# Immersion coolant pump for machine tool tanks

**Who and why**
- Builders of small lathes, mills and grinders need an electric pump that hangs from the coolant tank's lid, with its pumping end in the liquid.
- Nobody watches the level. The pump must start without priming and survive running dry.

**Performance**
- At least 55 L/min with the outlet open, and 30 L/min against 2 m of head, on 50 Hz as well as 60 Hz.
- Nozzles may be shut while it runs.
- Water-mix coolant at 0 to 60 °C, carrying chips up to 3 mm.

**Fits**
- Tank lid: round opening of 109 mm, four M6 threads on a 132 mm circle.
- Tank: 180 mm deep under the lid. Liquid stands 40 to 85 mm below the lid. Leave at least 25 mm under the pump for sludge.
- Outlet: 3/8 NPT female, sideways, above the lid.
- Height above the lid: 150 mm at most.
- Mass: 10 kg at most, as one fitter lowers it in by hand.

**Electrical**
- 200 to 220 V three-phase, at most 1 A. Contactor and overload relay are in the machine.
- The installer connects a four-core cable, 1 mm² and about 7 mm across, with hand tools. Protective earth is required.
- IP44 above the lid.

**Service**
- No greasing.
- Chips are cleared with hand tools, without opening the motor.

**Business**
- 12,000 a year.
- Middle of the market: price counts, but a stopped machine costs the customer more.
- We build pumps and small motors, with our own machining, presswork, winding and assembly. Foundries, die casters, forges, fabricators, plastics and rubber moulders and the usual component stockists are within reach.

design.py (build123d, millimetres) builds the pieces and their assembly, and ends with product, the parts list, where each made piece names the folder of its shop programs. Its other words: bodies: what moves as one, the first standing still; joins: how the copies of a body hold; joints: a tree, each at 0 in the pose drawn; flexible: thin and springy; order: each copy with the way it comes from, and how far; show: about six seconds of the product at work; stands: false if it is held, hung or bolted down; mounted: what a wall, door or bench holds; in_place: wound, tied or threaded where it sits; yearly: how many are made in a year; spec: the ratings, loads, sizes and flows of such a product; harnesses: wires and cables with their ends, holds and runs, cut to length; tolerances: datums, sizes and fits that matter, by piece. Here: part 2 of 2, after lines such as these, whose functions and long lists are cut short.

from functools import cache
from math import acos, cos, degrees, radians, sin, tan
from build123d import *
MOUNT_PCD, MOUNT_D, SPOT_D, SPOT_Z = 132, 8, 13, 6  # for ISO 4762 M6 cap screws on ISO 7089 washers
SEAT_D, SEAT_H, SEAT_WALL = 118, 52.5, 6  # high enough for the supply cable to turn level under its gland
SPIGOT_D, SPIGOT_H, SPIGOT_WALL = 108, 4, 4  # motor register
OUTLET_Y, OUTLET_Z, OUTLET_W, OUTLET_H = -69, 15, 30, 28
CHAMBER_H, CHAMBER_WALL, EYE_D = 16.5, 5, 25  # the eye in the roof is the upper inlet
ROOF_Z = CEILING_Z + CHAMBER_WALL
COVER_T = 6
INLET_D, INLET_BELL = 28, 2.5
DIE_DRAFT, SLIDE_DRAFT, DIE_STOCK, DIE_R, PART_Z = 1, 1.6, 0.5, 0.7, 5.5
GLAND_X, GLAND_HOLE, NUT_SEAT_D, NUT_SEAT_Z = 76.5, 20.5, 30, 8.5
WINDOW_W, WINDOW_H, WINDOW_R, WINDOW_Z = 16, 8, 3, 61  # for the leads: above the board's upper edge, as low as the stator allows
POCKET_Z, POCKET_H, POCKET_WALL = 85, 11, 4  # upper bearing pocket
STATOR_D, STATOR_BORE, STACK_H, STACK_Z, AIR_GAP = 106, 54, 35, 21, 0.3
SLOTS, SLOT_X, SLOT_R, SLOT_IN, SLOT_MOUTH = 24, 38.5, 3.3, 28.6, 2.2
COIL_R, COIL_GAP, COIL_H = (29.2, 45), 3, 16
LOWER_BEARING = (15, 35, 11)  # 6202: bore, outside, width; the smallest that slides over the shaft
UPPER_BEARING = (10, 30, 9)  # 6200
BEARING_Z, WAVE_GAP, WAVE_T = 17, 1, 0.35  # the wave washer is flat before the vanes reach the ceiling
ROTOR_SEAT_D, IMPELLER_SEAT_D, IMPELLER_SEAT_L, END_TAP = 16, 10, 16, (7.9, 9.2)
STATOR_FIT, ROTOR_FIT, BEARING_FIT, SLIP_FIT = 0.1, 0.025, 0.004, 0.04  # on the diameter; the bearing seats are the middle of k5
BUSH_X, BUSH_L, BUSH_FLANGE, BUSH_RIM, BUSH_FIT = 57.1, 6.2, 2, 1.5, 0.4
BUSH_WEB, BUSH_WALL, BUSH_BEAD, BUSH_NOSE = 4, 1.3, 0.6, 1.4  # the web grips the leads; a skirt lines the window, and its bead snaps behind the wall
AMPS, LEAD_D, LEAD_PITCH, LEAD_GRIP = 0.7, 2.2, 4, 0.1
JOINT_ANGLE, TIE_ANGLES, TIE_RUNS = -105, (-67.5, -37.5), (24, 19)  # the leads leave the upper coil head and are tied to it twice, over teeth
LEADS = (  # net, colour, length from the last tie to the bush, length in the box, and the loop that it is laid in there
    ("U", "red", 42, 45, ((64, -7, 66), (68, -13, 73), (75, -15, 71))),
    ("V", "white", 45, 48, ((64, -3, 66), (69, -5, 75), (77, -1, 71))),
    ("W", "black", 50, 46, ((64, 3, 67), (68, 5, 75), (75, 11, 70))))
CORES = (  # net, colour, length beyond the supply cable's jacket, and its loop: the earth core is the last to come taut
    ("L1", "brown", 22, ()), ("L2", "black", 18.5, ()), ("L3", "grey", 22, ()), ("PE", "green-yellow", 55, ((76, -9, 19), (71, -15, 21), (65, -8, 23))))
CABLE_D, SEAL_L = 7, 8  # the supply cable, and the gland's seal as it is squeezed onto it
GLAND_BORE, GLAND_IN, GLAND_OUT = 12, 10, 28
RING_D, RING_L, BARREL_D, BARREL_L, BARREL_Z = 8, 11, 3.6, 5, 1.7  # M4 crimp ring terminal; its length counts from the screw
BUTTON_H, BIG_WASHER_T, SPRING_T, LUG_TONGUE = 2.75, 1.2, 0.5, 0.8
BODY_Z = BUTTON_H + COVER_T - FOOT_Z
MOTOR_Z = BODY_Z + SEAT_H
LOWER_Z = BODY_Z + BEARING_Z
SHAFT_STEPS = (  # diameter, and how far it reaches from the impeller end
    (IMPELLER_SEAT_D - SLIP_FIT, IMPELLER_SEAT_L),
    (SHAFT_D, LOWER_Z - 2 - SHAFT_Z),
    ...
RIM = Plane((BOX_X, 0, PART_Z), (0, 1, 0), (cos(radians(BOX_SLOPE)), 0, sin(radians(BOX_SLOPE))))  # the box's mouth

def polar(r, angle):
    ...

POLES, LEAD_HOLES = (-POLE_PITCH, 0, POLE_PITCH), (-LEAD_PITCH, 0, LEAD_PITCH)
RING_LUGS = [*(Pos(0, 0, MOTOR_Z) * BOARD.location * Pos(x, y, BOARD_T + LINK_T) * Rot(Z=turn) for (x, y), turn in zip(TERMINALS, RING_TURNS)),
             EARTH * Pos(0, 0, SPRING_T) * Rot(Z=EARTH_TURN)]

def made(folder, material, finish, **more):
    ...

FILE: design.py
def bearing(number):
    return {"bought": f"BEARING {number}-2RS C3", "material": "bearing steel 100Cr6", "finish": "steel"}  # sealed, greased for life


def thread(male, d, pitch, start, end):
    return {"male": male, "d": d, "pitch": pitch, "from": start, "to": end}


def copies(name, count):
    return [f"{name}-{k + 1}" for k in range(count)]


def put(names, way, travel):
    return {"put": [names] if isinstance(names, str) else names, "from": list(way), "travel": travel}


ABOVE, BELOW, FRONT = (0, 0, 1), (0, 0, -1), (1, 0, 0)
LINERS, WEDGES, SPRINGS = copies("Slot liner", SLOTS), copies("Slot wedge", SLOTS), copies("Spring washer", 8)
LUGS, SCREWS = copies("Ring lug", 7), copies("Terminal screw", 6)
COIL_TOP = STACK_Z + STACK_H + COIL_GAP + COIL_H


def in_motor(x, y, z):
    return [x, y, MOTOR_Z + z]


def on_coil_head(angle, lift):
    return in_motor(*polar(sum(COIL_R) / 2, angle), COIL_TOP + lift)


def in_gland(z):
    return in_motor(GLAND_X, 0, PART_Z + z)


def ring_end(k, on):
    """A wire's end in the barrel of a ring lug, which is crimped on once the wire is through the bush or gland."""
    lug = Plane(RING_LUGS[k])
    return {"on": on, "drawn": LUGS[k], "by": "ring M4", "at": list(lug.from_local_coords((0, RING_L, BARREL_Z))), "out": list(lug.y_dir), "row": FRONT,
            "fitted_in_place": True, "after": LUGS[k]}


motor_leads = {  # brazed to the phase ends, sleeved in glass braid and tied down before the stator is varnished
    "name": "Motor leads", "after": WEDGES[0],
    "ends": {"winding": {"on": "Winding-1", "by": "lead", "at": on_coil_head(JOINT_ANGLE, 0), "out": [*polar(1, JOINT_ANGLE + 90), 0.4],
                         "row": [*polar(-1, JOINT_ANGLE), 0], "pitch": LEAD_D},
             **{net: ring_end(k, f"Link-{k + 1}") for k, (net, *_) in enumerate(LEADS)}},
    "holds": {**{f"tie {k + 1}": {"tie": "Winding-1", "at": on_coil_head(a, LEAD_D + 0.6), "along": [*polar(1, a + 90), 0]} for k, a in enumerate(TIE_ANGLES)},
              **{f"bush {net}": {"by": "Lead bush-1", "at": in_motor(BUSH_X + BUSH_FLANGE - BUSH_WEB / 2, y, WINDOW_Z), "along": FRONT, "after": "Lead bush-1"}
                 for y, (net, *_) in zip(LEAD_HOLES, LEADS)}},
    "runs": [{"via": ["winding", TIE_RUNS[0], "tie 1", TIE_RUNS[1], "tie 2"], "cover": "white braid"},
             *(["tie 2", inside, in_motor(COIL_R[1] + LEAD_D / 2, y - 1, COIL_TOP - 6), f"bush {net}", outside, *(in_motor(*p) for p in loop), net]
               for y, (net, _, inside, outside, loop) in zip(LEAD_HOLES, LEADS))],
    "wires": [[net, f"winding.{k + 1}", f"{net}.1", f"0.75 mm2 silicone 600 V {colour}", AMPS] for k, (net, colour, *_) in enumerate(LEADS)]}

supply = {  # the end of the machine tool's cable, which the installer fits; fuses, contactor and overload relay lie beyond the gland
    "name": "Supply", "after": "Earth washer-1",
    "ends": {"machine": {"by": "open", "at": in_gland(-GLAND_OUT - 1), "out": ABOVE},
             "jacket": {"by": "strip", "at": in_gland(0), "along": ABOVE},
             **{f"L{k + 1}": ring_end(k + 3, f"Link-{k + 1}") for k in range(3)}, "PE": ring_end(6, "Earth screw-1")},
    "holds": {"gland": {"by": "Cable gland-1", "at": in_gland(SEAL_L / 2 - GLAND_OUT), "along": ABOVE, "after": SCREWS[-1]}},
    "runs": [["machine", SEAL_L / 2 + 1, "gland", GLAND_OUT - SEAL_L / 2, "jacket"],
             *(["jacket", length, *(in_motor(*p) for p in loop), net] for net, _, length, loop in CORES)],
    "cables": [{"kind": "4x1 oil-resistant flex cable", "d": CABLE_D, "from": "machine", "to": "jacket",
                "cores": [[net, net, net, colour, 0 if net == "PE" else AMPS] for net, colour, *_ in CORES]}],
    "wires": [[net, f"jacket.{net}", f"{net}.1", f"1 mm2 flex {colour}", 0 if net == "PE" else AMPS] for net, colour, *_ in CORES]}

product = {
    "name": "Immersion coolant pump",
    "yearly": 12000,
    "pieces": {
        "Pump body": made("pump_body", "cast iron", "#6f6f60 paint"),
        "Volute cover": made("volute_cover", "cast iron", "#6f6f60 paint"),
        "Motor housing": made("motor_housing", "aluminium A380", "#9a9f94 paint"),
        "Top cap": made("top_cap", "rubber NBR", "black rubber"),
        "Stator core": made("stator_core", "electrical steel M400-50A", "steel"),
        "Slot liner": made("slot_liner", "polyester film", "white plastic"),
        "Slot wedge": made("slot_wedge", "aramid paper", "white plastic"),
        "Winding": made("winding", "copper winding", "copper"),  # with its phase papers, lacing and star point
        "Rotor core": made("rotor_core", "electrical steel M400-50A", "dark grey paint"),
        "Rotor cage": made("rotor_cage", "aluminium A380", "aluminium"),
        "Shaft": made("shaft", "stainless steel 420", "stainless steel"),
        "Slinger": made("slinger", "rubber NBR", "black rubber"),
        "Impeller": made("impeller", "acetal (POM)", "black plastic"),
        "Impeller hub": made("impeller_hub", "brass C360", "brass"),
        "Terminal board": made("terminal_board", "bakelite", "black plastic"),
        "Link": made("link", "copper ETP", "copper"),
        "Lid": made("lid", "steel DC01", "#b4b6ab paint"),
        "Lid gasket": made("lid_gasket", "foam", "black rubber"),  # self-adhesive closed-cell NBR sponge
        "Lead bush": made("lead_bush", "rubber NBR", "black rubber"),
        "Lower bearing inner ring": bearing(6202),
        "Lower bearing outer ring": bearing(6202),
        "Upper bearing inner ring": bearing(6200),
        "Upper bearing outer ring": bearing(6200),
        "Wave washer": {"bought": "wave spring washer 24 x 29.4 x 0.35 for a 30 mm bearing, 2 high when free, 50 N at 1", "material": "spring steel", "finish": "blackened steel", "flexible": True},
        "Shim": {"bought": "shim ring DIN 988 10 x 16 x 0.25", "material": "stainless steel 304", "finish": "stainless steel"},
        "Stator pin": {"bought": "slotted spring pin ISO 8752 4 x 10", "material": "stainless spring steel 301", "finish": "stainless steel"},
        "Impeller washer": {"bought": "large washer ISO 7093 for M5, 5.3 x 15 x 1.2", "material": "stainless steel 304", "finish": "stainless steel"},
        "Impeller screw, thread lock": {"bought": "ISO7045 M5x8", "material": "stainless steel 304", "finish": "stainless steel"},
        "Cover screw, thread lock": {"bought": "ISO7380 M5x16", "material": "stainless steel 304", "finish": "stainless steel"},
        "Motor screw, thread lock": {"bought": "ISO7045 M5x25"},
        "Insert": {"bought": "INSERT M4x8"},  # a knurled insert for moulding in, not a heat-set one
        "Board screw, thread lock": {"bought": "ISO7045 M4x10", "finish": "blackened steel"},
        "Ring lug": {"bought": "crimp ring terminal for M4, 0.5 to 1 mm2", "material": "copper", "finish": "tin"},
        "Spring washer": {"bought": "DIN137 M4", "finish": "zinc steel"},
        "Terminal screw": {"bought": "ISO7045 M4x8"},
        "Earth washer": {"bought": "serrated lock washer DIN 6798 A for M4, 4.3 x 8 x 0.5", "material": "spring steel", "finish": "zinc steel"},
        "Earth screw": {"bought": "ISO7045 M4x8"},
        "Lid screw": {"bought": "ISO7045 M4x8"},
        "Cable gland": {"bought": "nylon cable gland M20 x 1.5 for 6 to 12 mm cable", "material": "PA6", "finish": "#ccd6b8 plastic", "grams": 12,
                        "threads": [thread(True, 20, 1.5, [0, 0, 0], [0, 0, 10])]},
        "Gland nut": {"bought": "gland lock nut M20 x 1.5", "material": "brass C360", "finish": "brass",
                      "threads": [thread(False, 20, 1.5, [0, 0, 0], [0, 0, 4])]}},
    "bodies": {
        "frame": ["Pump body-1"],
        "rotor": ["Shaft-1", "Rotor core-1", "Rotor cage-1", "Lower bearing inner ring-1", "Upper bearing inner ring-1", "Slinger-1",
                  "Shim-1", "Impeller hub-1", "Impeller-1", "Impeller washer-1", "Impeller screw, thread lock-1"]},
    "joins": [
        ["Stator core-1", "Motor housing-1", "press"],  # shrunk in with the housing at 120 C
        ["Stator pin-1", "Motor housing-1", "press"], ["Stator pin-1", "Stator core-1", "press"],  # the core is drilled through the housing's hole
        ["Top cap-1", "Motor housing-1", "snap"], ["Lead bush-1", "Motor housing-1", "snap"], ["Lid gasket-1", "Lid-1", "glue"],
        *([liner, other, "glue"] for liner in LINERS for other in ("Stator core-1", "Winding-1")),  # wire and varnish hold the liners
        *([wedge, "Stator core-1", "glue"] for wedge in WEDGES),  # the winding's varnish
        ["Rotor cage-1", "Rotor core-1", "overmould"], ["Impeller-1", "Impeller hub-1", "overmould"],
        *([name, "Shaft-1", "press"] for name in ("Rotor core-1", "Lower bearing inner ring-1", "Upper bearing inner ring-1", "Slinger-1")),
        *(["Terminal board-1", name, "overmould"] for name in copies("Insert", 6))],
    "joints": [{"name": "spin", "type": "hinge", "on": "frame", "moves": "rotor", "at": [0, 0, LOWER_Z], "axis": BELOW}],
    "harnesses": [motor_leads, supply],
    "order": [
        put("Pump body-1", ABOVE, 10),
        {"group": "rotor", "steps": [
            put("Rotor core-1", ABOVE, 10), put("Rotor cage-1", ABOVE, 60),  # the cage is cast in the core, whose bore is then ground
            put("Shaft-1", BELOW, 70),  # the gap face is ground and the rotor balanced on it
            put(["Lower bearing inner ring-1", "Lower bearing outer ring-1"], BELOW, 170),
            put(["Upper bearing inner ring-1", "Upper bearing outer ring-1"], ABOVE, 15)]},
        put("@rotor", ABOVE, 200),
        {"group": "motor", "steps": [
            put("Stator core-1", ABOVE, 10), put(LINERS, ABOVE, 45), {"put": ["Winding-1"], "in_place": "wound"}, put(WEDGES, ABOVE, 60),
            put("Motor housing-1", ABOVE, 85), put("Stator pin-1", FRONT, 40),  # the leads are fed out through the window as the housing goes on
            put("Lead bush-1", FRONT, 35),  # slid over their bare ends
            put("Wave washer-1", BELOW, 90)]},  # a dab of grease keeps it in its pocket
        put("@motor", ABOVE, 95),
        put(copies("Motor screw, thread lock", 2), ABOVE, 30),
        {"group": "impeller", "steps": [put("Impeller hub-1", ABOVE, 10), put("Impeller-1", ABOVE, 20)]},  # moulded over it
        put("Slinger-1", BELOW, 140), put("Shim-1", BELOW, 22), put("@impeller", BELOW, 20),
        put("Impeller washer-1", BELOW, 10), put("Impeller screw, thread lock-1", BELOW, 12),
        put("Volute cover-1", BELOW, 10), put(copies("Cover screw, thread lock", 3), BELOW, 20),
        put("Cable gland-1", BELOW, 12), {"put": ["Gland nut-1"], "path": [[0, 0, 8], [45, 0, 0]]},
        {"group": "board", "steps": [put(copies("Insert", 6), FRONT, 10), put("Terminal board-1", (-1, 0, 0), 20)]},  # moulded over them
        put("@board", FRONT, 40), put(copies("Board screw, thread lock", 2), FRONT, 30), put(copies("Link", 3), FRONT, 25),
        put(LUGS[:3], FRONT, 25), put(SPRINGS[:3], FRONT, 25), put(SCREWS[:3], FRONT, 25),
        put("Earth washer-1", FRONT, 40), put(LUGS[6], FRONT, 40), put(SPRINGS[6], FRONT, 40), put("Earth screw-1", FRONT, 45),
        put(LUGS[3:6], FRONT, 25), put(SPRINGS[3:6], FRONT, 25), put(SCREWS[3:], FRONT, 25),
        {"group": "lid", "steps": [put("Lid-1", RIM.z_dir, 10), put("Lid gasket-1", -RIM.z_dir, 15)]},
        {"put": ["@lid"], "path": [list(RIM.y_dir * 4.5), list(RIM.z_dir * 25)]},
        put(SPRINGS[7], RIM.z_dir, 5), put("Lid screw-1", RIM.z_dir, 12), put("Top cap-1", ABOVE, 10)],
    "tolerances": {
        "Pump body": {"features": [{"at": [LOWER_BEARING[1] / 2, 0, BEARING_Z + 5], "size": "H7"},
                                   {"at": [(SPIGOT_D - SLIP_FIT) / 2, 0, SEAT_H + SPIGOT_H / 2], "size": "js7"}]},
        "Motor housing": {"features": [{"at": [-STATOR_D / 2, 0, STACK_Z + STACK_H / 2], "size": "JS6"}, {"at": [-SPIGOT_D / 2, 0, SPIGOT_H / 2], "size": "JS7"},
                                       {"at": [UPPER_BEARING[1] / 2, 0, POCKET_Z - 5], "size": "H6"}]},
        "Stator core": {"features": [{"at": [-(STATOR_D + STATOR_FIT) / 2, 0, STACK_H / 2], "size": "js6"}]},
        "Rotor core": {"features": [{"at": [ROTOR_SEAT_D / 2, 0, STACK_H / 2], "size": "JS6"}]},
        "Shaft": {"features": [{"at": [d / 2, 0, end - 4], "size": "js5"} for d, end in SHAFT_STEPS[2::2]]}},
    "show": [{"move": {"spin": 2160}, "seconds": 6, "steady": True}],
    "stands": False,
    "mounted": ["Pump body-1"],
    "spec": {
        "volts": 200, "watts": 100, "rpm": 3400, "ip": 44, "celsius": [0, 60],  # shaft power, and the speed at that power on 60 Hz
        "size": [None, None, 293], "grams": 7800,
        "mates": [["Pump body-1", "3/8 NPT"], ["Pump body-1", f"PCD {MOUNT_PCD}"], ["Pump body-1", "housing seat 6202"], ["Motor housing-1", "housing seat 6200"],
                  ["Shaft-1", "shaft seat 6202"], ["Shaft-1", "shaft seat 6200"]],
        "loads": [{"joint": "spin", "newton_metres": 1.7}, {"on": "Impeller-1", "newtons": 100, "way": BELOW}, {"in": "Pump body-1", "bar": 0.6}],
        "flows": [  # from both inlets; the waterway is rated 0.6 bar, and shut-off is about 0.5
            {"of": "water-mix coolant", "bar": 0.6, "bore": 13, "in": inlet, "out": [0, OUTLET_Y + 3, BODY_Z + OUTLET_Z]}
            for inlet in ([INLET_D / 2 - 3, 0, BUTTON_H + COVER_T - 2], [EYE_D / 2 - 3, 0, BODY_Z + ROOF_Z - 2])]},
}
